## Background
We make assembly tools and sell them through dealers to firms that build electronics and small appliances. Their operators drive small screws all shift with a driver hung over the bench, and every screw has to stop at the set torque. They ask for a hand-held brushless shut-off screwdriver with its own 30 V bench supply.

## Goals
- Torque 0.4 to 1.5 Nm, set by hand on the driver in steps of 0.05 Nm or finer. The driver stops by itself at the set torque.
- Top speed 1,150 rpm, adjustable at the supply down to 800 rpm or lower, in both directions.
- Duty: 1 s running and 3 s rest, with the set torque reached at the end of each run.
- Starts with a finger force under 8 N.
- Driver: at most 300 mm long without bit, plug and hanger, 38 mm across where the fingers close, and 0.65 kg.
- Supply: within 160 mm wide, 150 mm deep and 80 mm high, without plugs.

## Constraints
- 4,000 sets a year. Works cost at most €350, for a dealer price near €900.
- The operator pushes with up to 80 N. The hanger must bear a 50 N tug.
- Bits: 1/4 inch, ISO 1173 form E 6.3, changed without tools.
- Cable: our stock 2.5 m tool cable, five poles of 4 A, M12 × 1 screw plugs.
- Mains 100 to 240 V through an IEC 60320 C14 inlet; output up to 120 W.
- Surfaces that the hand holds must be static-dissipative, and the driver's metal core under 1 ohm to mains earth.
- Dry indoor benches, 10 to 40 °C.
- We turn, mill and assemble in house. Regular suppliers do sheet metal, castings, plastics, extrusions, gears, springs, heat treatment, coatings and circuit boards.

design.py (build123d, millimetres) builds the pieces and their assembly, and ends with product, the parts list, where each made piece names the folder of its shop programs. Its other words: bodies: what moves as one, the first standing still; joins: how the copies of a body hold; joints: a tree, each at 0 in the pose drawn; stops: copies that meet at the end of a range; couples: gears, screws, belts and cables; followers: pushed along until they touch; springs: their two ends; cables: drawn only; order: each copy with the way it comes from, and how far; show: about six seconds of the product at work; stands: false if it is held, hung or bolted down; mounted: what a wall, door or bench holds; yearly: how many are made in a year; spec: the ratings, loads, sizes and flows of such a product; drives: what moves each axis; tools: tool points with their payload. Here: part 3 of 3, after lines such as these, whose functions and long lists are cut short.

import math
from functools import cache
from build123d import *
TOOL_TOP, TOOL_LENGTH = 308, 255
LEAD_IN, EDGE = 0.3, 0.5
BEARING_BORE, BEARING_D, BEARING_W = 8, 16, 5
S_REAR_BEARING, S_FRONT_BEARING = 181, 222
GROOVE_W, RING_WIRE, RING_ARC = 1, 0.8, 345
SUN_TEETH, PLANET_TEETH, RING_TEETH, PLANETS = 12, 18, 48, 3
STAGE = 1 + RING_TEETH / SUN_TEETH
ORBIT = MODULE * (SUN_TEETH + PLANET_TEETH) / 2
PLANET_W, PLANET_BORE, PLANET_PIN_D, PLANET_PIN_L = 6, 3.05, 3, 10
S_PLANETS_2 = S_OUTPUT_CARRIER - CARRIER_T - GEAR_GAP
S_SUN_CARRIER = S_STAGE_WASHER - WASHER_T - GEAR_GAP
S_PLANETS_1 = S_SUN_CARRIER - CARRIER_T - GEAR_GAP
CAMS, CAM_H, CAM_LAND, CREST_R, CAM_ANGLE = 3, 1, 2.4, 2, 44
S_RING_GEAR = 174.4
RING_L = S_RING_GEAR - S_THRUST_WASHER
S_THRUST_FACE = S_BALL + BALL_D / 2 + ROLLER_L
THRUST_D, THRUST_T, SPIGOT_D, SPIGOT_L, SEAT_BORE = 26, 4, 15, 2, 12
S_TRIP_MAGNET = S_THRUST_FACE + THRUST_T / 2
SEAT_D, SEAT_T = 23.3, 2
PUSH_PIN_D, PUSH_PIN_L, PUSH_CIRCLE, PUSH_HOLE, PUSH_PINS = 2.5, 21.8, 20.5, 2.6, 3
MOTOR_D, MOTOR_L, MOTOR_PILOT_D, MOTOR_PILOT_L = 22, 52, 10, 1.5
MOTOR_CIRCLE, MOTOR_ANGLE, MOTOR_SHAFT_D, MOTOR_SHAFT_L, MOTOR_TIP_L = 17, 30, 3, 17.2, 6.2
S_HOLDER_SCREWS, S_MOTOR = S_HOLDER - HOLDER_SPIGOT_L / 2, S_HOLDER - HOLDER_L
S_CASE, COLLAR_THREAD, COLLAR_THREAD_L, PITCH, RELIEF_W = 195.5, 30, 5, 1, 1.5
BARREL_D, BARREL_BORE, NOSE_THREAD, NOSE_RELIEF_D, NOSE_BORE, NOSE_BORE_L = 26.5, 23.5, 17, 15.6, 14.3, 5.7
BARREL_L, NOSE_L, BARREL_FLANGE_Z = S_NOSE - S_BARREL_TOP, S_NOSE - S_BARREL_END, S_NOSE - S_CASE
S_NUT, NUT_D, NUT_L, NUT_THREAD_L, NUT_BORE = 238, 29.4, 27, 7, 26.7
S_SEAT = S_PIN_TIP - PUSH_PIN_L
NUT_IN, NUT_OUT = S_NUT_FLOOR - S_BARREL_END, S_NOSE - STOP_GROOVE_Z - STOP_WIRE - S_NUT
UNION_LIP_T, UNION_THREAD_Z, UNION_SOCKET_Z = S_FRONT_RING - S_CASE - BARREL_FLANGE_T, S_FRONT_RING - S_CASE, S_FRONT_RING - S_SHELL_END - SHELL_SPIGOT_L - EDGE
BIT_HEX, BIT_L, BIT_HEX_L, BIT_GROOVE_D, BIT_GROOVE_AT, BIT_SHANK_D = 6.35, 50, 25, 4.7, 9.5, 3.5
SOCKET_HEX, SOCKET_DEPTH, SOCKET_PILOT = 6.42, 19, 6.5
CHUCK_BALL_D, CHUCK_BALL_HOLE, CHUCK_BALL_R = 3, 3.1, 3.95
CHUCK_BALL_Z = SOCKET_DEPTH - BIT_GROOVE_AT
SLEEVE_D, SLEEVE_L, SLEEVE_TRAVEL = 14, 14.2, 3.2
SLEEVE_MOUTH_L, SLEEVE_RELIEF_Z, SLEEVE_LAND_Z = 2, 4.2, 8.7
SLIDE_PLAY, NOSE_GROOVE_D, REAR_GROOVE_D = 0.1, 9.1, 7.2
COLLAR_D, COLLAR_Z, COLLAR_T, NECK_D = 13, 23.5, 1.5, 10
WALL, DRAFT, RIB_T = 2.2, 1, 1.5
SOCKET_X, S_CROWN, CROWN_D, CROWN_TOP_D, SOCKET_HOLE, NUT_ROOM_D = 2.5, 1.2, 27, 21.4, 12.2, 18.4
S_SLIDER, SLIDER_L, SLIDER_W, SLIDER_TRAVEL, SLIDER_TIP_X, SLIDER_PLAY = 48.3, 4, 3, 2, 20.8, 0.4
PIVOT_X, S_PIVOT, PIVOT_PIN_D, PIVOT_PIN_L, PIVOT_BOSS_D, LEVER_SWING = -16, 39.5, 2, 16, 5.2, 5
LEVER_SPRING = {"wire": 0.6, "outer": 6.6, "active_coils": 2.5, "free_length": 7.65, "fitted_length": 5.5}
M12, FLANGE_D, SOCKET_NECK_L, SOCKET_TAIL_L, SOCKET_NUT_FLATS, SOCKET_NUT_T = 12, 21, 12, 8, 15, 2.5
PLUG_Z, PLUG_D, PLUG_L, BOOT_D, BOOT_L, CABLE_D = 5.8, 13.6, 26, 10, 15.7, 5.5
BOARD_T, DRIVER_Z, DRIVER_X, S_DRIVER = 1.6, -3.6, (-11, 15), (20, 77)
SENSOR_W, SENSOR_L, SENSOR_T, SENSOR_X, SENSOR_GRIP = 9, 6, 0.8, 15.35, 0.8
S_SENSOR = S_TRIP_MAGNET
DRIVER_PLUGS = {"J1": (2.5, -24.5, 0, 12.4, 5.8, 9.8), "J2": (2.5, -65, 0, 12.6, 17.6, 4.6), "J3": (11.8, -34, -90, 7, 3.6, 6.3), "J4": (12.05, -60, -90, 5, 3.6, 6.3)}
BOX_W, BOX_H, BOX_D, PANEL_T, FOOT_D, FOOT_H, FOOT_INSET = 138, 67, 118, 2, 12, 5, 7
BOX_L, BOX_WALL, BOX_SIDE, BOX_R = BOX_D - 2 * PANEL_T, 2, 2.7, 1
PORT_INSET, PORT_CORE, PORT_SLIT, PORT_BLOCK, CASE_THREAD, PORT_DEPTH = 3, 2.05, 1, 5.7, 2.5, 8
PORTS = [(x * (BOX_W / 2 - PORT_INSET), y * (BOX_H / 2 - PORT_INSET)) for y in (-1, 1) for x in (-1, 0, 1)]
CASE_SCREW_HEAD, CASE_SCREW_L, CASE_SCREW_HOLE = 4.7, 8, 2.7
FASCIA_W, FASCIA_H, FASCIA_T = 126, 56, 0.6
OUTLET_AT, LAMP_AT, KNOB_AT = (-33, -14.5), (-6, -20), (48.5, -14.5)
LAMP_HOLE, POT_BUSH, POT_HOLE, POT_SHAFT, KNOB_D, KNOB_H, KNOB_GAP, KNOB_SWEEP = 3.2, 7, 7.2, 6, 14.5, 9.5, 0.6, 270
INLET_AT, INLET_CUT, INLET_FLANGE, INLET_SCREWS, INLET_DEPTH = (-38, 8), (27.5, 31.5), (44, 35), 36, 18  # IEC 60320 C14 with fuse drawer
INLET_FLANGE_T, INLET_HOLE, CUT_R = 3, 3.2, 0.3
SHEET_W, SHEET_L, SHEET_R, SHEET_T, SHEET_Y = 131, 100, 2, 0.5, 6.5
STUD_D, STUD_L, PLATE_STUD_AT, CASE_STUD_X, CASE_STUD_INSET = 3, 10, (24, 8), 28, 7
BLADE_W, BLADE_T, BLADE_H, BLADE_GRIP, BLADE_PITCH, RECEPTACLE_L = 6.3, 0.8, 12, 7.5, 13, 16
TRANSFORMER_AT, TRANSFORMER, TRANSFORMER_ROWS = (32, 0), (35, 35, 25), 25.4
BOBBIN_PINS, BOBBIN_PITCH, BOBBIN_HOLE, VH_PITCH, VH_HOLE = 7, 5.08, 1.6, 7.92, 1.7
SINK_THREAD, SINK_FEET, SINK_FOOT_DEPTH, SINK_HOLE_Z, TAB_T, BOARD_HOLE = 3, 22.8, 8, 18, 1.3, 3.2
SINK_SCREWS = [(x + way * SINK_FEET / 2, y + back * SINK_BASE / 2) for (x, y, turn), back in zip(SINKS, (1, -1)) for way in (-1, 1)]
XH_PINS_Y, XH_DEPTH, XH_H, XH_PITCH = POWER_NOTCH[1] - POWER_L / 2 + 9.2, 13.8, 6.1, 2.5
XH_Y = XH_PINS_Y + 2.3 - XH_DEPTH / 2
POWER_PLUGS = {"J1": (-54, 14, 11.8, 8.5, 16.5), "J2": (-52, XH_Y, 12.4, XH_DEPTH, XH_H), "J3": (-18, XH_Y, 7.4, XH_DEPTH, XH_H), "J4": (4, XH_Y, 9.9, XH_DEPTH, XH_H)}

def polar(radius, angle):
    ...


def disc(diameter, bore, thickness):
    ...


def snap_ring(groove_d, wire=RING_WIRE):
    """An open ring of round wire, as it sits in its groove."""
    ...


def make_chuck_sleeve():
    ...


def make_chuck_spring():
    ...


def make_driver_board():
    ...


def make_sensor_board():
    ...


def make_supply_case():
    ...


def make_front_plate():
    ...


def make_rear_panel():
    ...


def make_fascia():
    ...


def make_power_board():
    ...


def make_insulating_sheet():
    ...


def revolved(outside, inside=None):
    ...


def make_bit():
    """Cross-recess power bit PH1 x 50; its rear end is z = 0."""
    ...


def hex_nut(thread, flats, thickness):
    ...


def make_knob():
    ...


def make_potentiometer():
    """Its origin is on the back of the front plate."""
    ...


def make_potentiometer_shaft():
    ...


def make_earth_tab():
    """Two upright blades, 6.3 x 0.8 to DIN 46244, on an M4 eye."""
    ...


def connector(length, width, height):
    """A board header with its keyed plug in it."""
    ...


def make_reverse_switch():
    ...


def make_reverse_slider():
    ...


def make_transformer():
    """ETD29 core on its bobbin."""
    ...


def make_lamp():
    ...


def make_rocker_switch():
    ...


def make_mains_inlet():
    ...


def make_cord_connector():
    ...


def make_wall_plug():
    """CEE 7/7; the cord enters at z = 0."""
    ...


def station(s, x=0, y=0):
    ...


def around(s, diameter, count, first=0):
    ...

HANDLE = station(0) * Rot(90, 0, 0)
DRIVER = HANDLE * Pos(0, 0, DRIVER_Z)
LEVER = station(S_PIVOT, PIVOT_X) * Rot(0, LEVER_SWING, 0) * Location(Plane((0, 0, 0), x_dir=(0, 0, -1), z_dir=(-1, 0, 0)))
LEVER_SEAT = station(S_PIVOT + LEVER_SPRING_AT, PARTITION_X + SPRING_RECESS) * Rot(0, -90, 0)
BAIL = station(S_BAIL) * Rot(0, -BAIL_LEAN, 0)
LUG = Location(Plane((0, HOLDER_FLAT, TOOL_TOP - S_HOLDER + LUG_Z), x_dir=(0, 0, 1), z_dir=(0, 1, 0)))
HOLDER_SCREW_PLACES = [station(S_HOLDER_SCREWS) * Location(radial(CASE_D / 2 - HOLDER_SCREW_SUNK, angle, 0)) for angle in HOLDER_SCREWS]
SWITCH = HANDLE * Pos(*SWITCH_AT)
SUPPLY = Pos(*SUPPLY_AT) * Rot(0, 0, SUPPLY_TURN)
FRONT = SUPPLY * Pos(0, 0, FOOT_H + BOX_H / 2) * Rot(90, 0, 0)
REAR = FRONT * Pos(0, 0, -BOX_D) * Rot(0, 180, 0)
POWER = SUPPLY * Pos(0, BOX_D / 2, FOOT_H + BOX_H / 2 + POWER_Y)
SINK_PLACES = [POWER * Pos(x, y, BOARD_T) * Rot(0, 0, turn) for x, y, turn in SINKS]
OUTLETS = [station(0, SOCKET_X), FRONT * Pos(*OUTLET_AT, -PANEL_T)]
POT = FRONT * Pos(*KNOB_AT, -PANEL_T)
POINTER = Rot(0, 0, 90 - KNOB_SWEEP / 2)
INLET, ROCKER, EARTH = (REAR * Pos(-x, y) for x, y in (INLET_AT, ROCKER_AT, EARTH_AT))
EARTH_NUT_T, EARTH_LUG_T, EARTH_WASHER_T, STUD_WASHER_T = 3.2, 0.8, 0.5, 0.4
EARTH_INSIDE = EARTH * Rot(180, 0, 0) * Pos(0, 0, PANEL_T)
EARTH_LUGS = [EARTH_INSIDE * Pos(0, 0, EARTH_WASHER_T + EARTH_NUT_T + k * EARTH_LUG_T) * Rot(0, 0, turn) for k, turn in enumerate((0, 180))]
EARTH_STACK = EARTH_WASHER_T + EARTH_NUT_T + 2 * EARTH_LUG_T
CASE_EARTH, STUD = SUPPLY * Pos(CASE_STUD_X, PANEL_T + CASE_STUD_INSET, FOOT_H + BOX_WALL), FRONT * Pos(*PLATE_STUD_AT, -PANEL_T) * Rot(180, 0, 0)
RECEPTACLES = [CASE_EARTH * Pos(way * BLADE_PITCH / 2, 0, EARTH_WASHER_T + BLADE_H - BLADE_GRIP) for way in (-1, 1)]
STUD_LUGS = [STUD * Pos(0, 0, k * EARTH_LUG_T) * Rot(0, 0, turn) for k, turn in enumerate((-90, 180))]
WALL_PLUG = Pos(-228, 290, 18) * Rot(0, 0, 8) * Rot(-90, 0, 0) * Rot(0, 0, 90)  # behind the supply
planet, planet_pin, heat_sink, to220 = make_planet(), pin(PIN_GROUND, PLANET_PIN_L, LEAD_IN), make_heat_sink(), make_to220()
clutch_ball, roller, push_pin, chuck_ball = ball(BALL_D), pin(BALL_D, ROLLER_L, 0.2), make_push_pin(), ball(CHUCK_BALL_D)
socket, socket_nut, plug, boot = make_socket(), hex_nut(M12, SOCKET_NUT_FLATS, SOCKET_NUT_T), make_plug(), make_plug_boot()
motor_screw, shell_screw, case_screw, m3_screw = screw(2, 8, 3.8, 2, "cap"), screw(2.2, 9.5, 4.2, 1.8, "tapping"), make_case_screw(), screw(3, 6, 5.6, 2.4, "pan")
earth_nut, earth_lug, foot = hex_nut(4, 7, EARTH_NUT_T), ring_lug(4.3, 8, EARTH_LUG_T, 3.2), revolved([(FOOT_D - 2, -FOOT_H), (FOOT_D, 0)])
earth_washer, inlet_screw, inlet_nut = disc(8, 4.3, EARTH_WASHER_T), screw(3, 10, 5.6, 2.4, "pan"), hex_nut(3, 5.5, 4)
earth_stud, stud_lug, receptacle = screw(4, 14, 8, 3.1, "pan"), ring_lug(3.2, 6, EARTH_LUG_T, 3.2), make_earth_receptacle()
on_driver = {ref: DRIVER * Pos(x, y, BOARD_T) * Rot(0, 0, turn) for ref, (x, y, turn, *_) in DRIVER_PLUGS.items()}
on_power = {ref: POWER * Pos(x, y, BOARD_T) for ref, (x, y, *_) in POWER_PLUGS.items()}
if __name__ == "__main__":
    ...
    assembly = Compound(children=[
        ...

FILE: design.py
        station(S_FRONT_BEARING - BEARING_W - RING_WIRE / 2) * snap_ring(REAR_GROOVE_D),  # Spindle snap ring-1
        *[place * chuck_ball for place in around(TOOL_LENGTH - CHUCK_BALL_Z, 2 * CHUCK_BALL_R, 2)],  # Chuck ball
        station(TOOL_LENGTH - SLEEVE_L) * make_chuck_spring(),  # Chuck spring-1
        station(TOOL_LENGTH) * make_chuck_sleeve(),  # Chuck sleeve-1
        station(TOOL_LENGTH - SLEEVE_MOUTH_L + RING_WIRE / 2) * snap_ring(NOSE_GROOVE_D),  # Sleeve snap ring-1
        station(TOOL_LENGTH - SOCKET_DEPTH) * make_bit(),  # Bit-1
        DRIVER * make_driver_board(),  # Driver board-1
        on_driver["J1"] * connector(*DRIVER_PLUGS["J1"][3:]),  # Supply connector-1
        on_driver["J2"] * connector(*DRIVER_PLUGS["J2"][3:]),  # Phase connector-1
        on_driver["J3"] * connector(*DRIVER_PLUGS["J3"][3:]),  # Hall connector-1
        on_driver["J4"] * connector(*DRIVER_PLUGS["J4"][3:]),  # Trip connector-1
        SWITCH * make_reverse_switch(),  # Reverse switch-1
        SWITCH * Pos(0, SLIDER_TRAVEL / 2) * make_reverse_slider(),  # Reverse slider-1
        Location(Plane((SENSOR_X + SENSOR_T, 0, TOOL_TOP - S_SENSOR), x_dir=(0, -1, 0), z_dir=(-1, 0, 0))) * make_sensor_board(),  # Sensor board-1
        *[place * socket for place in OUTLETS],  # Socket
        OUTLETS[0] * Pos(0, 0, -S_CROWN - WALL - SOCKET_NUT_T - 0.1) * socket_nut,  # Socket nut-1
        OUTLETS[1] * Pos(0, 0, PANEL_T + FASCIA_T) * socket_nut,  # Socket nut-2
        *[place * Pos(0, 0, PLUG_Z) * plug for place in OUTLETS],  # Cable plug
        *[place * Pos(0, 0, PLUG_Z + PLUG_L) * boot for place in OUTLETS],  # Plug boot
        FRONT * Pos(0, 0, PANEL_T - BOX_D) * make_supply_case(),  # Supply case-1
        FRONT * Pos(0, 0, -PANEL_T) * make_front_plate(),  # Front plate-1
        FRONT * make_fascia(),  # Fascia-1
        REAR * Pos(0, 0, -PANEL_T) * make_rear_panel(),  # Rear panel-1
        *[face * Pos(*at) * case_screw for face in (FRONT, REAR) for at in PORTS],  # Case screw
        *[SUPPLY * Pos(way * (BOX_W / 2 - FOOT_INSET), y, FOOT_H) * foot for y in (FOOT_INSET + PANEL_T, BOX_D - FOOT_INSET - PANEL_T) for way in (-1, 1)],  # Foot
        FRONT * Pos(*LAMP_AT, -PANEL_T - 1) * make_lamp(),  # Power lamp-1
        POT * make_potentiometer(),  # Potentiometer-1
        POT * POINTER * make_potentiometer_shaft(),  # Potentiometer shaft-1
        POT * Pos(0, 0, PANEL_T + FASCIA_T) * hex_nut(POT_BUSH, 10, 1.7),  # Potentiometer nut-1
        POT * Pos(0, 0, PANEL_T + FASCIA_T + KNOB_GAP) * POINTER * make_knob(),  # Speed knob-1
        SUPPLY * Pos(0, BOX_D / 2 + SHEET_Y, FOOT_H + PORT_BLOCK) * make_insulating_sheet(),  # Insulating sheet-1
        POWER * make_power_board(),  # Power board-1
        POWER * Pos(*TRANSFORMER_AT, BOARD_T) * make_transformer(),  # Transformer-1
        *[place * heat_sink for place in SINK_PLACES],  # Heat sink
        SINK_PLACES[0] * to220,  # Switcher-1
        SINK_PLACES[1] * to220,  # Rectifier-1
        *[place * Pos(0, -TAB_T, SINK_HOLE_Z) * Rot(90, 0, 0) * m3_screw for place in SINK_PLACES],  # M3 screw
        *[POWER * Pos(*at) * Rot(180, 0, 0) * m3_screw for at in SINK_SCREWS],  # M3 screw
        *[INLET * Pos(way * INLET_SCREWS / 2, 0, INLET_FLANGE_T) * inlet_screw for way in (-1, 1)],  # Inlet screw
        *[INLET * Pos(way * INLET_SCREWS / 2, 0, -PANEL_T) * Rot(180, 0, 0) * Rot(0, 0, 30) * inlet_nut for way in (-1, 1)],  # Inlet nut
        on_power["J1"] * connector(*POWER_PLUGS["J1"][2:]),  # Mains connector-1
        on_power["J2"] * connector(*POWER_PLUGS["J2"][2:]),  # Output connector-1
        on_power["J3"] * connector(*POWER_PLUGS["J3"][2:]),  # Lamp connector-1
        on_power["J4"] * connector(*POWER_PLUGS["J4"][2:]),  # Speed connector-1
        INLET * make_mains_inlet(),  # Mains inlet-1
        ROCKER * Rot(0, 0, 90) * make_rocker_switch(),  # Mains switch-1
        EARTH * earth_stud,  # Earth stud-1
        CASE_EARTH * Pos(0, 0, -BOX_WALL) * Rot(180, 0, 0) * earth_stud,  # Earth stud-2
        *[EARTH_INSIDE * Pos(0, 0, z) * earth_washer for z in (0, EARTH_STACK)],  # Earth washer
        CASE_EARTH * earth_washer,  # Earth washer-3
        *[EARTH_INSIDE * Pos(0, 0, z + EARTH_WASHER_T) * earth_nut for z in (0, EARTH_STACK)],  # Earth nut
        CASE_EARTH * Pos(0, 0, EARTH_WASHER_T + BLADE_T) * earth_nut,  # Earth nut-3
        CASE_EARTH * Pos(0, 0, EARTH_WASHER_T) * make_earth_tab(),  # Earth tab-1
        *[place * receptacle for place in RECEPTACLES],  # Earth receptacle
        STUD * Pos(0, 0, -PANEL_T) * revolved([(STUD_D, 0), (STUD_D, STUD_L, LEAD_IN)]),  # Clinch stud-1
        *[place * stud_lug for place in STUD_LUGS],  # Stud lug
        STUD * Pos(0, 0, 2 * EARTH_LUG_T) * disc(6, 3.2, STUD_WASHER_T),  # Stud washer-1
        STUD * Pos(0, 0, 2 * EARTH_LUG_T + STUD_WASHER_T) * hex_nut(3, 5.5, 2.4),  # Stud nut-1
        *[place * earth_lug for place in EARTH_LUGS],  # Earth lug
        INLET * Pos(0, 0, 3) * make_cord_connector(),  # Cord connector-1
        WALL_PLUG * make_wall_plug(),  # Wall plug-1
    ])


# ======== The product

def point(place, x=0, y=0, z=0):
    return [round(v, 3) for v in (place * Pos(x, y, z)).position]


def way_of(place, x=0, y=0, z=0):
    return [round(b - a, 3) for a, b in zip(point(place), point(place, x, y, z))]


def copies(name, first, last):
    return [f"{name}-{k}" for k in range(first, last + 1)]


def made(name, material, finish, **more):
    return {name: {"folder": name.lower().replace(" ", "_"), "material": material, "finish": finish, **more}}


def bought(name, what, finish, material, grams, **more):
    return {name: {"bought": what, "finish": finish, "material": material, "grams": grams, **more}}


def thread(male, d, z0, z1, pitch=PITCH, at=(0, 0)):
    return {"male": male, "d": d, "pitch": pitch, "from": [*at, z0], "to": [*at, z1]}


def cable(d, colour, *stops):
    """Each stop: a place, a point in it and the way the cable runs there."""
    return {"d": d, "finish": f"{colour} rubber", "through": [["frame", point(place, *at), way_of(place, *way)] for place, at, way in stops]}


def put(names, way=None, travel=30, **more):
    return {"put": [names] if isinstance(names, str) else names, **({"from": way, "travel": travel} if way else {}), **more}


def hinge(name, on, at, **more):
    return {"name": name, "type": "hinge", "on": on, "moves": name, "at": point(at), "axis": UP, **more}


WORLD = Location()
UP, DOWN, RIGHT, LEFT, BACK, FORE = [0, 0, 1], [0, 0, -1], [1, 0, 0], [-1, 0, 0], [0, 1, 0], [0, -1, 0]
OUT, IN = way_of(FRONT, z=1), way_of(FRONT, z=-1)
NYLON, BLACK, STEEL = "#2e3033 plastic", "black plastic", "steel"
CASE_STEEL, TURNING_STEEL, ALLOY_STEEL = "case-hardening steel 16MnCr5", "free-cutting steel 11SMnPb30", "alloy steel 42CrMo4"
MOTOR = "slotless brushless motor 22 x 52, 30 V 120 W, three Hall sensors"
COUNTERSUNK, COUNTERSUNK_THREAD = "countersunk cross screw ISO 7046 M2.5 x 8, black", [thread(True, CASE_THREAD, -1.1, -CASE_SCREW_L, 0.45)]
SLIDE = "angled slide switch OS102011MA1Q with cap, 12 V 0.1 A"
J1_TOP = DRIVER_Z + BOARD_T + DRIVER_PLUGS["J1"][5]
S_MOTOR_REAR = S_MOTOR - MOTOR_L
PHASE_X, S_PHASE_PLUG, PHASE_Z = DRIVER_PLUGS["J2"][0], DRIVER_PLUGS["J2"][4] / 2 - DRIVER_PLUGS["J2"][1], DRIVER_Z + BOARD_T + DRIVER_PLUGS["J2"][5] / 2
PHASE_LOOP_R, S_PHASE_LOOP, PHASE_LOOP_STEP = 4.8, (S_PHASE_PLUG + S_MOTOR_REAR) / 2, 1.5


def off_driver(ref):
    """Where a lead leaves the top of a connector of the driver board."""
    x, y, *_, height = DRIVER_PLUGS[ref]
    return DRIVER, (x, y, BOARD_T + height), UP


def phase_lead(x):
    """From the phase plug to the motor, through one turn of slack."""
    turn = [(HANDLE, (PHASE_X + x + PHASE_LOOP_STEP * k / 4, -S_PHASE_LOOP - along, PHASE_Z + PHASE_LOOP_R - up), (0.05 * (0 < k < 4), -up / PHASE_LOOP_R, along / PHASE_LOOP_R))
            for k in range(5) for up, along in [polar(PHASE_LOOP_R, 90 * k)]]
    return (HANDLE, (PHASE_X + x, -S_PHASE_PLUG, PHASE_Z), FORE), *turn, (HANDLE, (PHASE_X + x + PHASE_LOOP_STEP, -S_MOTOR_REAR, PHASE_Z), FORE)


def mains_plug(x):
    """Where a lead comes down into the mains connector."""
    at_x, at_y, _, _, height = POWER_PLUGS["J1"]
    return (POWER, (at_x + x, at_y, BOARD_T + height + 8), DOWN), (POWER, (at_x + x, at_y, BOARD_T + height), DOWN)


def front_plug(ref, pole):
    """Where a lead leaves a connector at the power board's notch, and turns upward."""
    x, y, z = POWER_PLUGS[ref][0] + pole * XH_PITCH, XH_Y - XH_DEPTH / 2, BOARD_T + XH_H / 2
    return (POWER, (x, y, z), FORE), (POWER, (x, y - 5, z + 5), UP)


def from_behind(at, depth, bend):
    """Where a lead comes down behind the front plate and turns into a terminal."""
    return (FRONT, (at[0], at[1] + bend, -depth - bend), FORE), (FRONT, (*at, -depth), UP)

# Rails: mains 90 to 260 V, fused 3.15 A in the inlet, switched in the live core -> power board J1.
#   18 to 30 V, 4 A from the flyback, set by the potentiometer (J4) -> 4 A fuse -> two poles each way of J2, the sockets, the tool cable and driver board J1.
#   5 V, 20 mA from the driver board's regulator: controller, start sensor and reverse switch (on the board), trip sensor (J4).
# Motor: 10 mNm/A and 0.5 ohm; three phases from six MOSFETs by J2 (13 A), limited to 10 A; its Hall sensors by J3.
#   The controller shortens the pulses to hold the rail's current to 4 A: over 0.8 Nm the motor slows, to 470 rpm at the bit at 1.5 Nm.
#   Letting go of the lever, or the balls' drop behind the cams, makes it brake the motor through 3.4 ohm, with at most 7.5 A.
#   It also cuts a stalled motor, and any run of over 5 s; the duty is 1 s on and 3 s off
# Lamp: J3 of the power board.
# Earth: inlet -> stud of the rear panel -> tabs of the case -> stud of the front plate -> fifth pole -> lug on the motor holder. Each crimp holds one wire.
cables = [
    cable(CABLE_D, "#303436", (OUTLETS[1], (0, 0, PLUG_Z + PLUG_L), UP), (OUTLETS[1], (0, 0, PLUG_Z + PLUG_L + BOOT_L), UP), (WORLD, (-160, -47, 17), (0, -1, -0.5)),
          (WORLD, (-176, -78, 7), (-1, -1.1, -0.25)), (WORLD, (-222, -104, 3), (-1, -0.45, 0)), (WORLD, (-276, -121, 3), (-1, -0.2, 0)), (WORLD, (-320, -126, 3), LEFT),
          (WORLD, (-385, -90, 70), (0, 0.3, 1)), (WORLD, (-375, -30, 330), (0.15, 0.1, 1)), (WORLD, (-200, 0, 450), RIGHT), (WORLD, (-60, 0, 445), (1, 0, -0.2)),
          (OUTLETS[0], (0, 0, 72), DOWN), (OUTLETS[0], (0, 0, PLUG_Z + PLUG_L + BOOT_L), DOWN), (OUTLETS[0], (0, 0, PLUG_Z + PLUG_L), DOWN)),
    cable(6.5, "black", (INLET, (0, 5.5, 43), UP), (INLET, (-4, -14, 80), (-0.2, -1, 0.9)), (WALL_PLUG, (8, 0, -34), (-0.1, 0, 1)), (WALL_PLUG, (0, 0, 0), UP)),
    # in the tool
    *[cable(1.2, colour, (HANDLE, (SOCKET_X + pin_x, -SOCKET_TAIL_L - 2, pin_z), FORE), (HANDLE, (SOCKET_X + x, -15, J1_TOP - 1), UP), (HANDLE, (SOCKET_X + x, -19.7, J1_TOP + 4.7), FORE),
            (HANDLE, (SOCKET_X + x, DRIVER_PLUGS["J1"][1], J1_TOP), DOWN))
      for colour, pin_x, pin_z, x in (("red", -1.8, -1.8, -3.75), ("red", -1.8, 1.8, -1.25), ("blue", 1.8, 1.8, 1.25), ("blue", 1.8, -1.8, 3.75))],
    cable(1.2, "green", (HANDLE, (SOCKET_X, -SOCKET_TAIL_L - 2, 0), FORE), (HANDLE, (1, -24, -11), FORE), (HANDLE, (0.5, -70, -11.5), FORE), (HANDLE, (0, -88, -13), FORE),
          (HANDLE, (0, -120, -13), FORE), (LUG, (7.9, 0, 1.1), LEFT)),
    *[cable(1.4, colour, *phase_lead(x)) for colour, x in (("red", -3), ("black", 0), ("white", 3))],
    cable(1.5, "grey", off_driver("J3"), (HANDLE, (10, -39.5, 9.8), (-0.5, -1, 0)), (HANDLE, (2, -51, 11), FORE), (HANDLE, (10.5, -67, 8.5), (0.1, -1, -0.3)),
          (HANDLE, (10.5, -77, 0), (-0.2, -0.8, -1)), (HANDLE, (6, -S_MOTOR_REAR, -5), FORE)),
    cable(0.4, "orange", off_driver("J4"), (HANDLE, (12.3, -64, 8), FORE), (HANDLE, (13.2, -76, -5), FORE), (HANDLE, (13.2, -88, 4), FORE), (HANDLE, (13, -100, 0), FORE),
          (HANDLE, (13.2, -128, 0), FORE), (HANDLE, (14.45, -139, 0), FORE), (HANDLE, (14.45, -171, 0), FORE), (HANDLE, (SENSOR_X - 0.2, -S_SENSOR + 1.6, 2.6), FORE)),
    # in the supply, every lead to the board or the case is long enough to be plugged with its panel held off
    # IEC 60320 C14, seen from outside with earth on top: the fused line is on the left, neutral on the right
    cable(2, "brown", (INLET, (-7, 3, -INLET_DEPTH - 7), DOWN), (INLET, (-21, 3, -38), LEFT), (ROCKER, (0, 3.5, -17.1), UP)),
    cable(2, "brown", (ROCKER, (0, -3.5, -17.1), DOWN), (POWER, (2, 22, 30), FORE), (POWER, (-16, 8, 34), LEFT), (POWER, (-40, 12, 36), (-1, 0.2, 0)), *mains_plug(VH_PITCH / 2)),
    cable(2, "blue", (INLET, (7, 3, -INLET_DEPTH - 7), DOWN), (POWER, (-25, 24, 39), (1, 0, 0.3)), (POWER, (-14, 15, 45), FORE), (POWER, (-23, 7, 47), LEFT),
          (POWER, (-46, 12, 44), (-1, 0.2, -0.3)), *mains_plug(-VH_PITCH / 2)),
    cable(2, "green", (INLET, (0, 9, -INLET_DEPTH - 7), DOWN), (INLET, (-14, 13, -34), LEFT), (EARTH_LUGS[0], (25, 0, 9), (-1, 0, -1)), (EARTH_LUGS[0], (14, 0, 1.7), LEFT)),
    cable(2, "green", (EARTH_LUGS[1], (14, 0, 1.7), RIGHT), (POWER, (46, 40, 44), FORE), (POWER, (20, -20, 44), (-0.4, -1, 0)), (POWER, (19, -45, 29), (0.1, -0.5, -1)),
          (RECEPTACLES[0], (0, 0, RECEPTACLE_L), DOWN)),
    cable(2, "green", (STUD_LUGS[0], (10.5, 0, 1.7), RIGHT), (POWER, (30, -51.5, 49), (1, 0.6, 0)), (POWER, (36, -48, 41), DOWN), (RECEPTACLES[1], (0, 0, RECEPTACLE_L), DOWN)),
    cable(1.5, "green", (STUD_LUGS[1], (10.5, 0, 1.7), RIGHT), (POWER, (-6, -53, 44), LEFT), (POWER, (-26, -37, 33), (-0.7, 0.4, -1)), *from_behind(OUTLET_AT, PANEL_T + SOCKET_TAIL_L + 2, 12)),
    *[cable(1.5, colour, *front_plug("J2", pole), (POWER, (-42.5 + 2 * pole, -44.5 - 2 * pole, height), (1, 0.45, 0)),
            *from_behind((OUTLET_AT[0] + x, OUTLET_AT[1] + y), PANEL_T + SOCKET_TAIL_L + 2, 7 - y))
      for colour, pole, height, x, y in (("red", -1.5, 35, -1.8, -1.8), ("red", -0.5, 33, -1.8, 1.8), ("blue", 0.5, 41, 1.8, -1.8), ("blue", 1.5, 38, 1.8, 1.8))],
    *[cable(1, colour, *front_plug("J3", pole), (POWER, (-12, -48, 36 - 2.5 * pole), RIGHT), *from_behind((LAMP_AT[0] - pole * XH_PITCH, LAMP_AT[1]), PANEL_T + 5, 4))
      for colour, pole in (("red", -0.5), ("black", 0.5))],
    # the white lead takes the potentiometer's clockwise end, on the left from the front with the lugs up, so that turning clockwise speeds the tool up
    *[cable(1, colour, *front_plug("J4", pole), (POWER, (30, -43 + 2 * pole, 43 - 2 * pole), RIGHT), (POT, (pole * XH_PITCH, 12, -2), FORE)) for colour, pole in (("white", -1), ("yellow", 0), ("black", 1))],
]

product = {
    "name": "Brushless shut-off screwdriver with supply",
    "yearly": 4000,
    "pieces": {
        # the grade of shells and lever is static-dissipative
        **made("Rear shell", "PA6-GF30", NYLON), **made("Front shell", "PA6-GF30", NYLON), **made("Lever", "PA6-GF30", NYLON),
        **made("Label", "PET", "#d9dde2 plastic"), **made("Bail", "stainless spring steel 301", "stainless steel", flexible=True),
        **made("Front ring", "aluminium 6061-T6", "#202226 anodised", threads=[thread(False, COLLAR_THREAD, UNION_THREAD_Z, UNION_SOCKET_Z)]),
        **made("Gear case", CASE_STEEL, "blackened steel", threads=[thread(True, COLLAR_THREAD, 0, COLLAR_THREAD_L)]),
        **made("Motor holder", "aluminium 6061-T6", "aluminium"),
        **made("Clutch barrel", TURNING_STEEL, "blackened steel", threads=[thread(True, NOSE_THREAD, 0, NOSE_L - RELIEF_W)]),
        **made("Torque nut", CASE_STEEL, "blackened steel", threads=[thread(False, NOSE_THREAD, 0, NUT_THREAD_L)]),
        **made("Motor pinion", CASE_STEEL, STEEL), **made("Ring gear", CASE_STEEL, STEEL), **made("Planet", CASE_STEEL, STEEL),
        **made("Second sun", CASE_STEEL, STEEL), **made("Sun carrier", ALLOY_STEEL, STEEL), **made("Output carrier", ALLOY_STEEL, STEEL),
        **made("Thrust washer", "spring steel", STEEL), **made("Stage washer", "spring steel", STEEL),
        **made("Thrust ring", CASE_STEEL, STEEL), **made("Spring seat", CASE_STEEL, STEEL), **made("Bearing spacer", TURNING_STEEL, STEEL),
        **made("Spindle", ALLOY_STEEL, STEEL), **made("Chuck sleeve", ALLOY_STEEL, "nickel"),
        **made("Clutch spring", "spring steel", STEEL), **made("Chuck spring", "spring steel", STEEL), **made("Lever spring", "spring steel", STEEL),
        **made("Nut stop ring", "spring steel", "blackened steel"),
        **made("Driver board", "FR4", "green plastic"), **made("Sensor board", "FR4", "green plastic"), **made("Power board", "FR4", "green plastic"),
        **made("Supply case", "aluminium 6063-T6", "#1f55a8 anodised"), **made("Front plate", "aluminium 5052-H32", "#101113 anodised"),
        **made("Fascia", "aluminium 5052-H32", "#c4c6cb anodised"), **made("Rear panel", "aluminium 5052-H32", "aluminium"),
        **made("Heat sink", "aluminium 6063-T6", "aluminium"), **made("Insulating sheet", "PC V0", "clear"),
        **bought("Motor stator", MOTOR, "stainless steel", STEEL, 92, threads=[thread(False, 2, 0, 4, 0.4, polar(MOTOR_CIRCLE / 2, MOTOR_ANGLE + 120 * k)) for k in range(3)]),
        **bought("Motor rotor", MOTOR, STEEL, STEEL, 20),
        "Bearing inner ring": {"bought": "BEARING 688"}, "Bearing outer ring": {"bought": "BEARING 688"},
        "Clutch ball": {"bought": "BALL 4"}, "Chuck ball": {"bought": "BALL 3"}, "Lever pin": {"bought": "ISO2338 2x16"},
        "Start magnet": {"bought": "MAGNET 4x2"}, "Trip magnet": {"bought": "MAGNET 2x3"},
        "Shell screw": {"bought": "TAPPING 2.2x9.5"}, "Motor screw": {"bought": "ISO4762 M2x8"}, "Lug screw": {"bought": "ISO7045 M2x4"},
        "M3 screw": {"bought": "ISO7045 M3x6"}, "Earth stud": {"bought": "ISO7045 M4x14"}, "Earth nut": {"bought": "ISO4032 M4"},
        "Inlet screw": {"bought": "ISO7045 M3x10"}, "Inlet nut": {"bought": "ISO10511 M3"}, "Clinch stud": {"bought": "STUD M3x10"}, "Stud nut": {"bought": "ISO4032 M3"},
        **bought("Earth washer", "serrated lock washer DIN 6798 A 4.3", STEEL, "spring steel", 0.15), **bought("Stud washer", "serrated lock washer DIN 6798 A 3.2", STEEL, "spring steel", 0.07),
        **bought("Stud lug", "crimp ring terminal M3", "tin", "copper", 0.5), **bought("Earth tab", "twin push-on tab 6.3 x 0.8 with M4 eye", "tin", "brass C260", 1.6),
        **bought("Earth receptacle", "locking push-on receptacle 6.3 x 0.8", "tin", "brass C260", 0.8),
        "Foot": {"bought": "FOOT 12x5"}, "Power lamp": {"bought": "LED 3", "finish": "green plastic"},
        **bought("Mains switch", "snap-in rocker switch 250 V 6 A", BLACK, "PA6", 5),
        **bought("Case screw", COUNTERSUNK, "blackened steel", STEEL, 0.3, threads=COUNTERSUNK_THREAD), **bought("Holder screw", COUNTERSUNK, "blackened steel", STEEL, 0.3, threads=COUNTERSUNK_THREAD),
        **bought("Key pin", "hardened coiled spring pin ISO 8750 2 x 14", STEEL, "spring steel", 0.25),
        **bought("Clutch roller", "hardened cylindrical roller DIN 5402 4 x 4", STEEL, "bearing steel 100Cr6", 0.4),
        **bought("Planet pin", "hardened and ground dowel pin ISO 8734 3 m6 x 10", STEEL, "bearing steel 100Cr6", 0.55),
        **bought("Push pin", "hardened needle roller DIN 5402 2.5 x 21.8, round ends", STEEL, "bearing steel 100Cr6", 0.8),
        **bought("Spindle snap ring", "wire snap ring DIN 7993 A8", STEEL, "spring steel", 0.1),
        **bought("Sleeve snap ring", "wire snap ring DIN 7993 A10", STEEL, "spring steel", 0.1),
        **bought("Bit", "hardened power bit PH1 x 50, ISO 1173 E 6.3", STEEL, "tool steel O1", 8),
        **bought("Snap hook", "snap hook 3 x 40", "zinc steel", STEEL, 5),
        **bought("Socket", "panel socket M12 x 1, 5 poles, 4 A a pole", "nickel", "brass C360", 11, threads=[thread(True, M12, -SOCKET_TAIL_L, SOCKET_NECK_L)]),
        **bought("Socket nut", "connector nut M12 x 1", "nickel", "brass C360", 1.7, threads=[thread(False, M12, 0, SOCKET_NUT_T)]),
        **bought("Cable plug", "cable plug M12 x 1, 5 poles, 4 A a pole", "nickel", "brass C360", 15, threads=[thread(False, M12, 0, SOCKET_NECK_L - PLUG_Z)]),
        **bought("Plug boot", "cable plug M12 x 1, 5 poles, 4 A a pole", "black rubber", "rubber", 1),
        **bought("Core lug", "crimp ring terminal M2", "tin", "copper", 0.2), **bought("Earth lug", "crimp ring terminal M4", "tin", "copper", 0.7),
        **bought("Lock washer", "serrated lock washer DIN 6798 A 2.2", STEEL, "spring steel", 0.03),
        **bought("Reverse switch", SLIDE, STEEL, STEEL, 0.6), **bought("Reverse slider", SLIDE, BLACK, "PA6", 0.1),
        **bought("Supply connector", "JST XH header and plug, 4 poles, 3 A a pole", "white plastic", "PA6", 0.8),
        **bought("Phase connector", "Micro-Fit+ 3.0 header and plug, 3 poles, 13 A a pole", BLACK, "PA6", 1.4),
        **bought("Hall connector", "JST SH top-entry header and plug, 5 poles", "white plastic", "PA6", 0.2), **bought("Trip connector", "JST SH top-entry header and plug, 3 poles", "white plastic", "PA6", 0.1),
        **bought("Mains connector", "JST VH header and plug, 2 poles, 250 V 10 A", "white plastic", "PA6", 2), **bought("Output connector", "JST XH side-entry header and plug, 4 poles, 3 A a pole", "white plastic", "PA6", 0.9),
        **bought("Lamp connector", "JST XH side-entry header and plug, 2 poles", "white plastic", "PA6", 0.4), **bought("Speed connector", "JST XH side-entry header and plug, 3 poles", "white plastic", "PA6", 0.6),
        **bought("Potentiometer", "potentiometer 16 mm, 5k linear", STEEL, STEEL, 6, threads=[thread(True, POT_BUSH, 0, 4.9, 0.75)]),
        **bought("Potentiometer shaft", "potentiometer 16 mm, 5k linear", "aluminium", "aluminium 6061-T6", 1),
        **bought("Potentiometer nut", "bush nut M7 x 0.75", STEEL, STEEL, 0.6, threads=[thread(False, POT_BUSH, 0, 1.7, 0.75)]),
        **bought("Speed knob", "pointer knob 14.5 mm for a 6 mm D shaft", BLACK, "ABS", 1.2),
        **bought("Transformer", "flyback transformer ETD29, 120 W peak, reinforced insulation", "#d8b830 plastic", "ferrite", 58),
        **bought("Switcher", "off-line switcher TOP258YN, TO-220, with thermal shutdown", BLACK, "copper", 2),
        **bought("Rectifier", "Schottky diode MBR20200CT, TO-220", BLACK, "copper", 2),
        **bought("Mains inlet", "IEC 60320 C14 inlet with fuse drawer, fuse 5 x 20 T 3.15 A", BLACK, "PA6", 16),
        **bought("Cord connector", "IEC 60320 C13 connector of the mains cord, 250 V 10 A", BLACK, "PVC", 22),
        **bought("Wall plug", "earthed plug CEE 7/7 of the mains cord, 250 V 16 A", BLACK, "PVC", 40),
    },
    "bodies": {
        "frame": ["Rear shell-1"],
        # the chuck's balls also run outward in their seats when the sleeve is drawn back, and the stage washer floats
        "spindle": ["Spindle-1", "Output carrier-1", *copies("Planet pin", 4, 6), *copies("Bearing inner ring", 1, 2), "Bearing spacer-1", "Spindle snap ring-1",
                    "Sleeve snap ring-1", *copies("Chuck ball", 1, 2), "Chuck spring-1", "Bit-1", "Stage washer-1"],
        "sun carrier": ["Sun carrier-1", "Second sun-1", *copies("Planet pin", 1, 3)],
        **{f"planet {k}": [f"Planet-{k}"] for k in range(1, 2 * PLANETS + 1)},
        "rotor": ["Motor rotor-1", "Motor pinion-1"],
        "clutch": ["Ring gear-1"],
        # balls and rollers are loose in their guides, and the spring keeps them against the thrust ring
        "thrust ring": ["Thrust ring-1", "Trip magnet-1", *copies("Clutch ball", 1, CAMS), *copies("Clutch roller", 1, CAMS)],
        "torque nut": ["Torque nut-1"],
        "spring seat": ["Spring seat-1", *copies("Push pin", 1, PUSH_PINS)],
        "sleeve": ["Chuck sleeve-1"],
        "lever": ["Lever-1", "Start magnet-1"],
        "reverse": ["Reverse slider-1"],
        "bail": ["Bail-1"],
        "speed": ["Speed knob-1", "Potentiometer shaft-1"],
    },
    "joins": [
        ["Label-1", "Front shell-1", "glue"], ["Start magnet-1", "Lever-1", "glue"], ["Trip magnet-1", "Thrust ring-1", "glue"],
        ["Motor pinion-1", "Motor rotor-1", "glue"], ["Second sun-1", "Sun carrier-1", "glue"],
        ["Front ring-1", "Gear case-1", "glue"], ["Socket nut-1", "Socket-1", "glue"], *[[name, "Motor holder-1", "glue"] for name in copies("Holder screw", 1, 3)],
        *[[name, "Motor stator-1", "glue"] for name in copies("Motor screw", 1, 3)],
        *[[f"M3 screw-{k}", f"Heat sink-{sink}", "glue"] for k, sink in enumerate((1, 2, 1, 1, 2, 2), 1)],
        ["Bearing outer ring-1", "Gear case-1", "press"], ["Clinch stud-1", "Front plate-1", "press"], *[[name, "Earth tab-1", "snap"] for name in copies("Earth receptacle", 1, 2)],
        ["Bearing inner ring-2", "Spindle-1", "press"], ["Key pin-1", "Gear case-1", "press"],
        *[[name, "Sun carrier-1", "press"] for name in copies("Planet pin", 1, PLANETS)],
        *[[name, "Output carrier-1", "press"] for name in copies("Planet pin", PLANETS + 1, 2 * PLANETS)],
        *[[f"{name}-1", "Driver board-1", "solder"] for name in ("Supply connector", "Phase connector", "Hall connector", "Trip connector", "Reverse switch")],
        *[[f"{name}-1", "Power board-1", "solder"] for name in ("Mains connector", "Output connector", "Lamp connector", "Speed connector", "Transformer", "Switcher", "Rectifier")],
        ["Fascia-1", "Front plate-1", "glue"], ["Power lamp-1", "Front plate-1", "glue"], ["Insulating sheet-1", "Supply case-1", "glue"], *[[foot, "Supply case-1", "glue"] for foot in copies("Foot", 1, 4)],
        ["Speed knob-1", "Potentiometer shaft-1", "press"], ["Mains switch-1", "Rear panel-1", "snap"],
        # only the friction of its contacts holds the cord's connector
        ["Cord connector-1", "Mains inlet-1", "press"],
    ],
    "joints": [
        # spindle and rotor run in bearings of the frame, but their angles count from the ring gear, which slips when the clutch trips
        hinge("clutch", "frame", station(S_RING_GEAR - RING_L / 2)),
        hinge("spindle", "clutch", station(S_FRONT_BEARING)),
        hinge("sun carrier", "clutch", station(S_SUN_CARRIER)),
        hinge("rotor", "clutch", station(S_MOTOR)),
        *[hinge(f"planet {k + 1}", "sun carrier", place) for k, place in enumerate(around(S_PLANETS_1 - PLANET_W / 2, 2 * ORBIT, PLANETS))],
        *[hinge(f"planet {k + 1 + PLANETS}", "spindle", place) for k, place in enumerate(around(S_PLANETS_2 - PLANET_W / 2, 2 * ORBIT, PLANETS))],
        hinge("thrust ring", "frame", station(S_TRIP_MAGNET), type="slide", axis=DOWN, range=[0, CAM_H]),
        hinge("torque nut", "frame", station(S_NUT), type="screw", pitch=PITCH, range=[-360 * NUT_OUT / PITCH, 360 * NUT_IN / PITCH], holds_by=["Torque nut-1", "Push pin-1"]),
        hinge("spring seat", "frame", station(S_SEAT), type="slide", range=[-NUT_OUT, NUT_IN + LEAD_IN]),
        hinge("sleeve", "spindle", station(TOOL_LENGTH - SLEEVE_RELIEF_Z), type="slide", range=[0, SLEEVE_TRAVEL]),
        hinge("lever", "frame", station(S_PIVOT, PIVOT_X), axis=FORE, range=[0, LEVER_SWING]),
        # the slider's stops and detent, and those of the potentiometer, lie inside the bought units
        hinge("reverse", "frame", SWITCH, type="slide", axis=DOWN, range=[0, SLIDER_TRAVEL], holds_by=["Reverse slider-1", "Reverse switch-1"]),
        hinge("bail", "frame", BAIL, axis=FORE, slack=True),
        hinge("speed", "frame", POT, axis=OUT, range=[0, KNOB_SWEEP], holds_by=["Potentiometer shaft-1", "Potentiometer-1"]),
    ],
    "stops": [
        {"joint": "lever", "at": 0, "between": ["Lever-1", "Rear shell-1"]}, {"joint": "lever", "at": LEVER_SWING, "between": ["Lever-1", "Rear shell-1"]},
        {"joint": "sleeve", "at": 0, "between": ["Chuck sleeve-1", "Sleeve snap ring-1"]}, {"joint": "sleeve", "at": SLEEVE_TRAVEL, "between": ["Chuck sleeve-1", "Spindle-1"]},
        {"joint": "torque nut", "at": 360 * NUT_IN / PITCH, "between": ["Torque nut-1", "Clutch barrel-1"]},
        {"joint": "torque nut", "at": -360 * NUT_OUT / PITCH, "between": ["Torque nut-1", "Nut stop ring-1"]},
    ],
    "couples": [
        *[{"follows": f"planet {k}", "drive": "spindle", "ratio": -RING_TEETH / PLANET_TEETH, "between": [f"Planet-{k}", "Ring gear-1"]} for k in range(PLANETS + 1, 2 * PLANETS + 1)],
        {"follows": "sun carrier", "drive": "spindle", "ratio": STAGE, "between": ["Second sun-1", "Planet-4"]},
        *[{"follows": f"planet {k}", "drive": "sun carrier", "ratio": -RING_TEETH / PLANET_TEETH, "between": [f"Planet-{k}", "Ring gear-1"]} for k in range(1, PLANETS + 1)],
        {"follows": "rotor", "drive": "sun carrier", "ratio": STAGE, "between": ["Motor pinion-1", "Planet-1"]},
    ],
    "followers": [
        {"joint": "thrust ring", "between": ["Clutch ball-1", "Ring gear-1"], "toward": -1},
        {"joint": "spring seat", "between": ["Push pin-1", "Torque nut-1"], "toward": -1},
    ],
    "springs": [
        {"copy": "Clutch spring-1", "from": ["spring seat", point(station(S_SEAT - SEAT_T))], "to": ["thrust ring", point(station(S_THRUST_FACE + THRUST_T))]},
        {"copy": "Chuck spring-1", "from": ["sleeve", point(station(TOOL_LENGTH - SLEEVE_L))], "to": ["spindle", point(station(TOOL_LENGTH - COLLAR_Z))]},
        {"copy": "Lever spring-1", "from": ["frame", point(LEVER_SEAT)], "to": ["lever", point(LEVER_SEAT, z=LEVER_SPRING["fitted_length"])]},
    ],
    # through 25:1 at 80% the bit gets 0.2 Nm an ampere: 0.8 Nm from the rail's 4 A, and 2 Nm at the limit of 10 A, less its tolerance
    # "rated" holds at the duty of 1 s on and 3 s off; 1150 rpm is 6900 degrees a second
    "drives": [{"joint": "spindle", "by": ["Motor stator-1", "Motor rotor-1"], "rated": 0.8, "peak": 1.9, "speed": 6900}],
    "tools": [{"on": "Bit-1", "at": point(station(TOOL_LENGTH - SOCKET_DEPTH + BIT_L)), "payload_kg": 0.005}],
    "cables": cables,
    "order": [
        {"group": "chuck", "steps": [put("Spindle-1"), put("Bit-1", DOWN), put("Chuck ball-1", RIGHT, 10), put("Chuck ball-2", LEFT, 10), put("Chuck spring-1", DOWN, 60),
                                     put("Chuck sleeve-1", DOWN, 50), put("Sleeve snap ring-1", in_place="opened")]},
        {"group": "barrel", "steps": [put("Clutch barrel-1"), put("@chuck", DOWN, 80), put(["Bearing inner ring-2", "Bearing outer ring-2"], UP, 55), put("Spindle snap ring-1", in_place="opened"),
                                      put("Bearing spacer-1", UP, 50), put("Spring seat-1", UP, 45), put("Clutch spring-1", UP, 45)]},
        {"group": "output stage", "steps": [put("Output carrier-1"), put(copies("Planet pin", 4, 6), UP, 10), put(copies("Planet", 4, 6), UP, 10)]},
        {"group": "first stage", "steps": [put("Sun carrier-1"), put("Second sun-1", DOWN, 10), put(copies("Planet pin", 1, 3), UP, 10), put(copies("Planet", 1, 3), UP, 10)]},
        {"group": "motor", "steps": [put(["Motor stator-1", "Motor rotor-1"]), put("Motor pinion-1", DOWN, 10), put("Motor holder-1", DOWN), put(copies("Motor screw", 1, 3), DOWN)]},
        {"group": "thrust ring", "steps": [put("Thrust ring-1"), put("Trip magnet-1", RIGHT, 10)]},
        {"group": "drive", "steps": [
            put("Gear case-1"), put(["Bearing inner ring-1", "Bearing outer ring-1"], DOWN), put("Key pin-1", DOWN), put("Ring gear-1", UP), put("@output stage", UP), put("Stage washer-1", UP),
            put("@first stage", UP), put("Thrust washer-1", UP), put("@motor", UP), *[put(f"Holder screw-{k}", way_of(place, z=1), 12) for k, place in enumerate(HOLDER_SCREW_PLACES, 1)],
            put("Core lug-1", BACK, 10), put("Lock washer-1", BACK, 10), put("Lug screw-1", BACK, 10)]},
        {"group": "driver", "steps": [put("Driver board-1"), put(["Supply connector-1", "Phase connector-1", "Hall connector-1", "Trip connector-1"], FORE, 10),
                                      put(["Reverse switch-1", "Reverse slider-1"], FORE, 10)]},
        {"group": "lever", "steps": [put("Lever-1"), put("Start magnet-1", way_of(LEVER, z=-1), 10), put("Lever spring-1", way_of(LEVER, z=-1), 10)]},
        # the bail's legs are sprung apart to enter the shells, and the hook is clipped on through its gate
        {"group": "hanger", "steps": [put("Snap hook-1"), put("Bail-1", UP)]},
        {"group": "tool", "steps": [
            put("Rear shell-1"), put("@drive", FORE), put("Sensor board-1", FORE), put("@driver", FORE), put("Socket-1", FORE), put("Lever pin-1", FORE), put("@lever", FORE),
            put("Socket nut-1", DOWN, 8), put("Front shell-1", FORE), put(copies("Shell screw", 1, 2), BACK), put(copies("Clutch ball", 1, CAMS), DOWN), put(copies("Clutch roller", 1, CAMS), DOWN),
            put("@thrust ring", DOWN), put("@barrel", DOWN, 40), put("Front ring-1", DOWN, 100), put(copies("Push pin", 1, PUSH_PINS), DOWN),
            put("Torque nut-1", DOWN, 80), put("Nut stop ring-1", in_place="opened"), put("Label-1", FORE, 10), put("@hanger", UP)]},
        {"group": "power", "steps": [
            put("Power board-1"), *[step for sink, device, k in (("Heat sink-1", "Switcher-1", 1), ("Heat sink-2", "Rectifier-1", 2))
                                    for step in (put(sink, UP), put(device, UP), put(f"M3 screw-{k}", way_of(SINK_PLACES[k - 1], y=-1), 10))],
            put(copies("M3 screw", 3, 6), DOWN, 10), put(["Transformer-1", "Mains connector-1", "Output connector-1", "Lamp connector-1", "Speed connector-1"], UP)]},
        {"group": "front", "steps": [put("Front plate-1"), put("Clinch stud-1", OUT, 15), *[put(f"Stud {name}", IN, 15) for name in ("lug-1", "lug-2", "washer-1", "nut-1")],
                                     put("Fascia-1", OUT, 10), put(["Socket-2", "Power lamp-1"], IN), put(["Potentiometer-1", "Potentiometer shaft-1"], IN),
                                     put(["Socket nut-2", "Potentiometer nut-1"], OUT), put("Speed knob-1", OUT)]},
        {"group": "rear", "steps": [put("Rear panel-1"), put(["Mains inlet-1", "Mains switch-1", "Earth stud-1"], IN), put(copies("Inlet screw", 1, 2), IN), put(copies("Inlet nut", 1, 2), OUT),
                                    *[put(name, OUT, 15) for name in ("Earth washer-1", "Earth nut-1", "Earth lug-1", "Earth lug-2", "Earth washer-2", "Earth nut-2")]]},
        # the nut is held from the case's mouth while its screw is driven from below
        put("Supply case-1"), put("Earth stud-2", DOWN, 20), *[put(name, UP, 15) for name in ("Earth washer-3", "Earth tab-1", "Earth nut-3")],
        put("Insulating sheet-1", IN, 120), put("@power", IN, 120), put("@rear", IN, 40), put(copies("Case screw", 7, 12), IN, 15), put(copies("Earth receptacle", 1, 2), UP, 10),
        put("@front", OUT), put(copies("Case screw", 1, 6), OUT, 15), put(copies("Foot", 1, 4), DOWN, 10), put("@tool", UP), put(["Cable plug-1", "Plug boot-1"], UP, 10), put(["Cable plug-2", "Plug boot-2"], OUT),
        put("Cord connector-1", IN), put("Wall plug-1", UP),
    ],
    "show": [
        {"move": {"torque nut": 720, "speed": 90}, "seconds": 1.2}, {"move": {"lever": LEVER_SWING}, "seconds": 0.4}, {"light": True, "seconds": 0.1},
        {"move": {"spindle": -1080}, "seconds": 2.2, "steady": True},
        {"move": {"clutch": 360 / CAMS, "spindle": -1080 - 360 / CAMS}, "seconds": 0.6, "steady": True}, {"move": {"lever": 0}, "seconds": 0.4},
        {"move": {"reverse": SLIDER_TRAVEL, "sleeve": SLEEVE_TRAVEL}, "seconds": 0.7},
    ],
    # the tool hangs by its hook from a balancer that isn't part of it; the supply only stands on its feet
    "stands": False,
    "mounted": ["Snap hook-1", "Supply case-1"],
    "spec": {"grams": 1200, "volts": 230, "watts": 120,
             "loads": [{"joint": "spindle", "newton_metres": 1.5}, {"on": "Bit-1", "newtons": 80, "way": UP, "at": point(station(TOOL_LENGTH - SOCKET_DEPTH + BIT_L))}]},
}
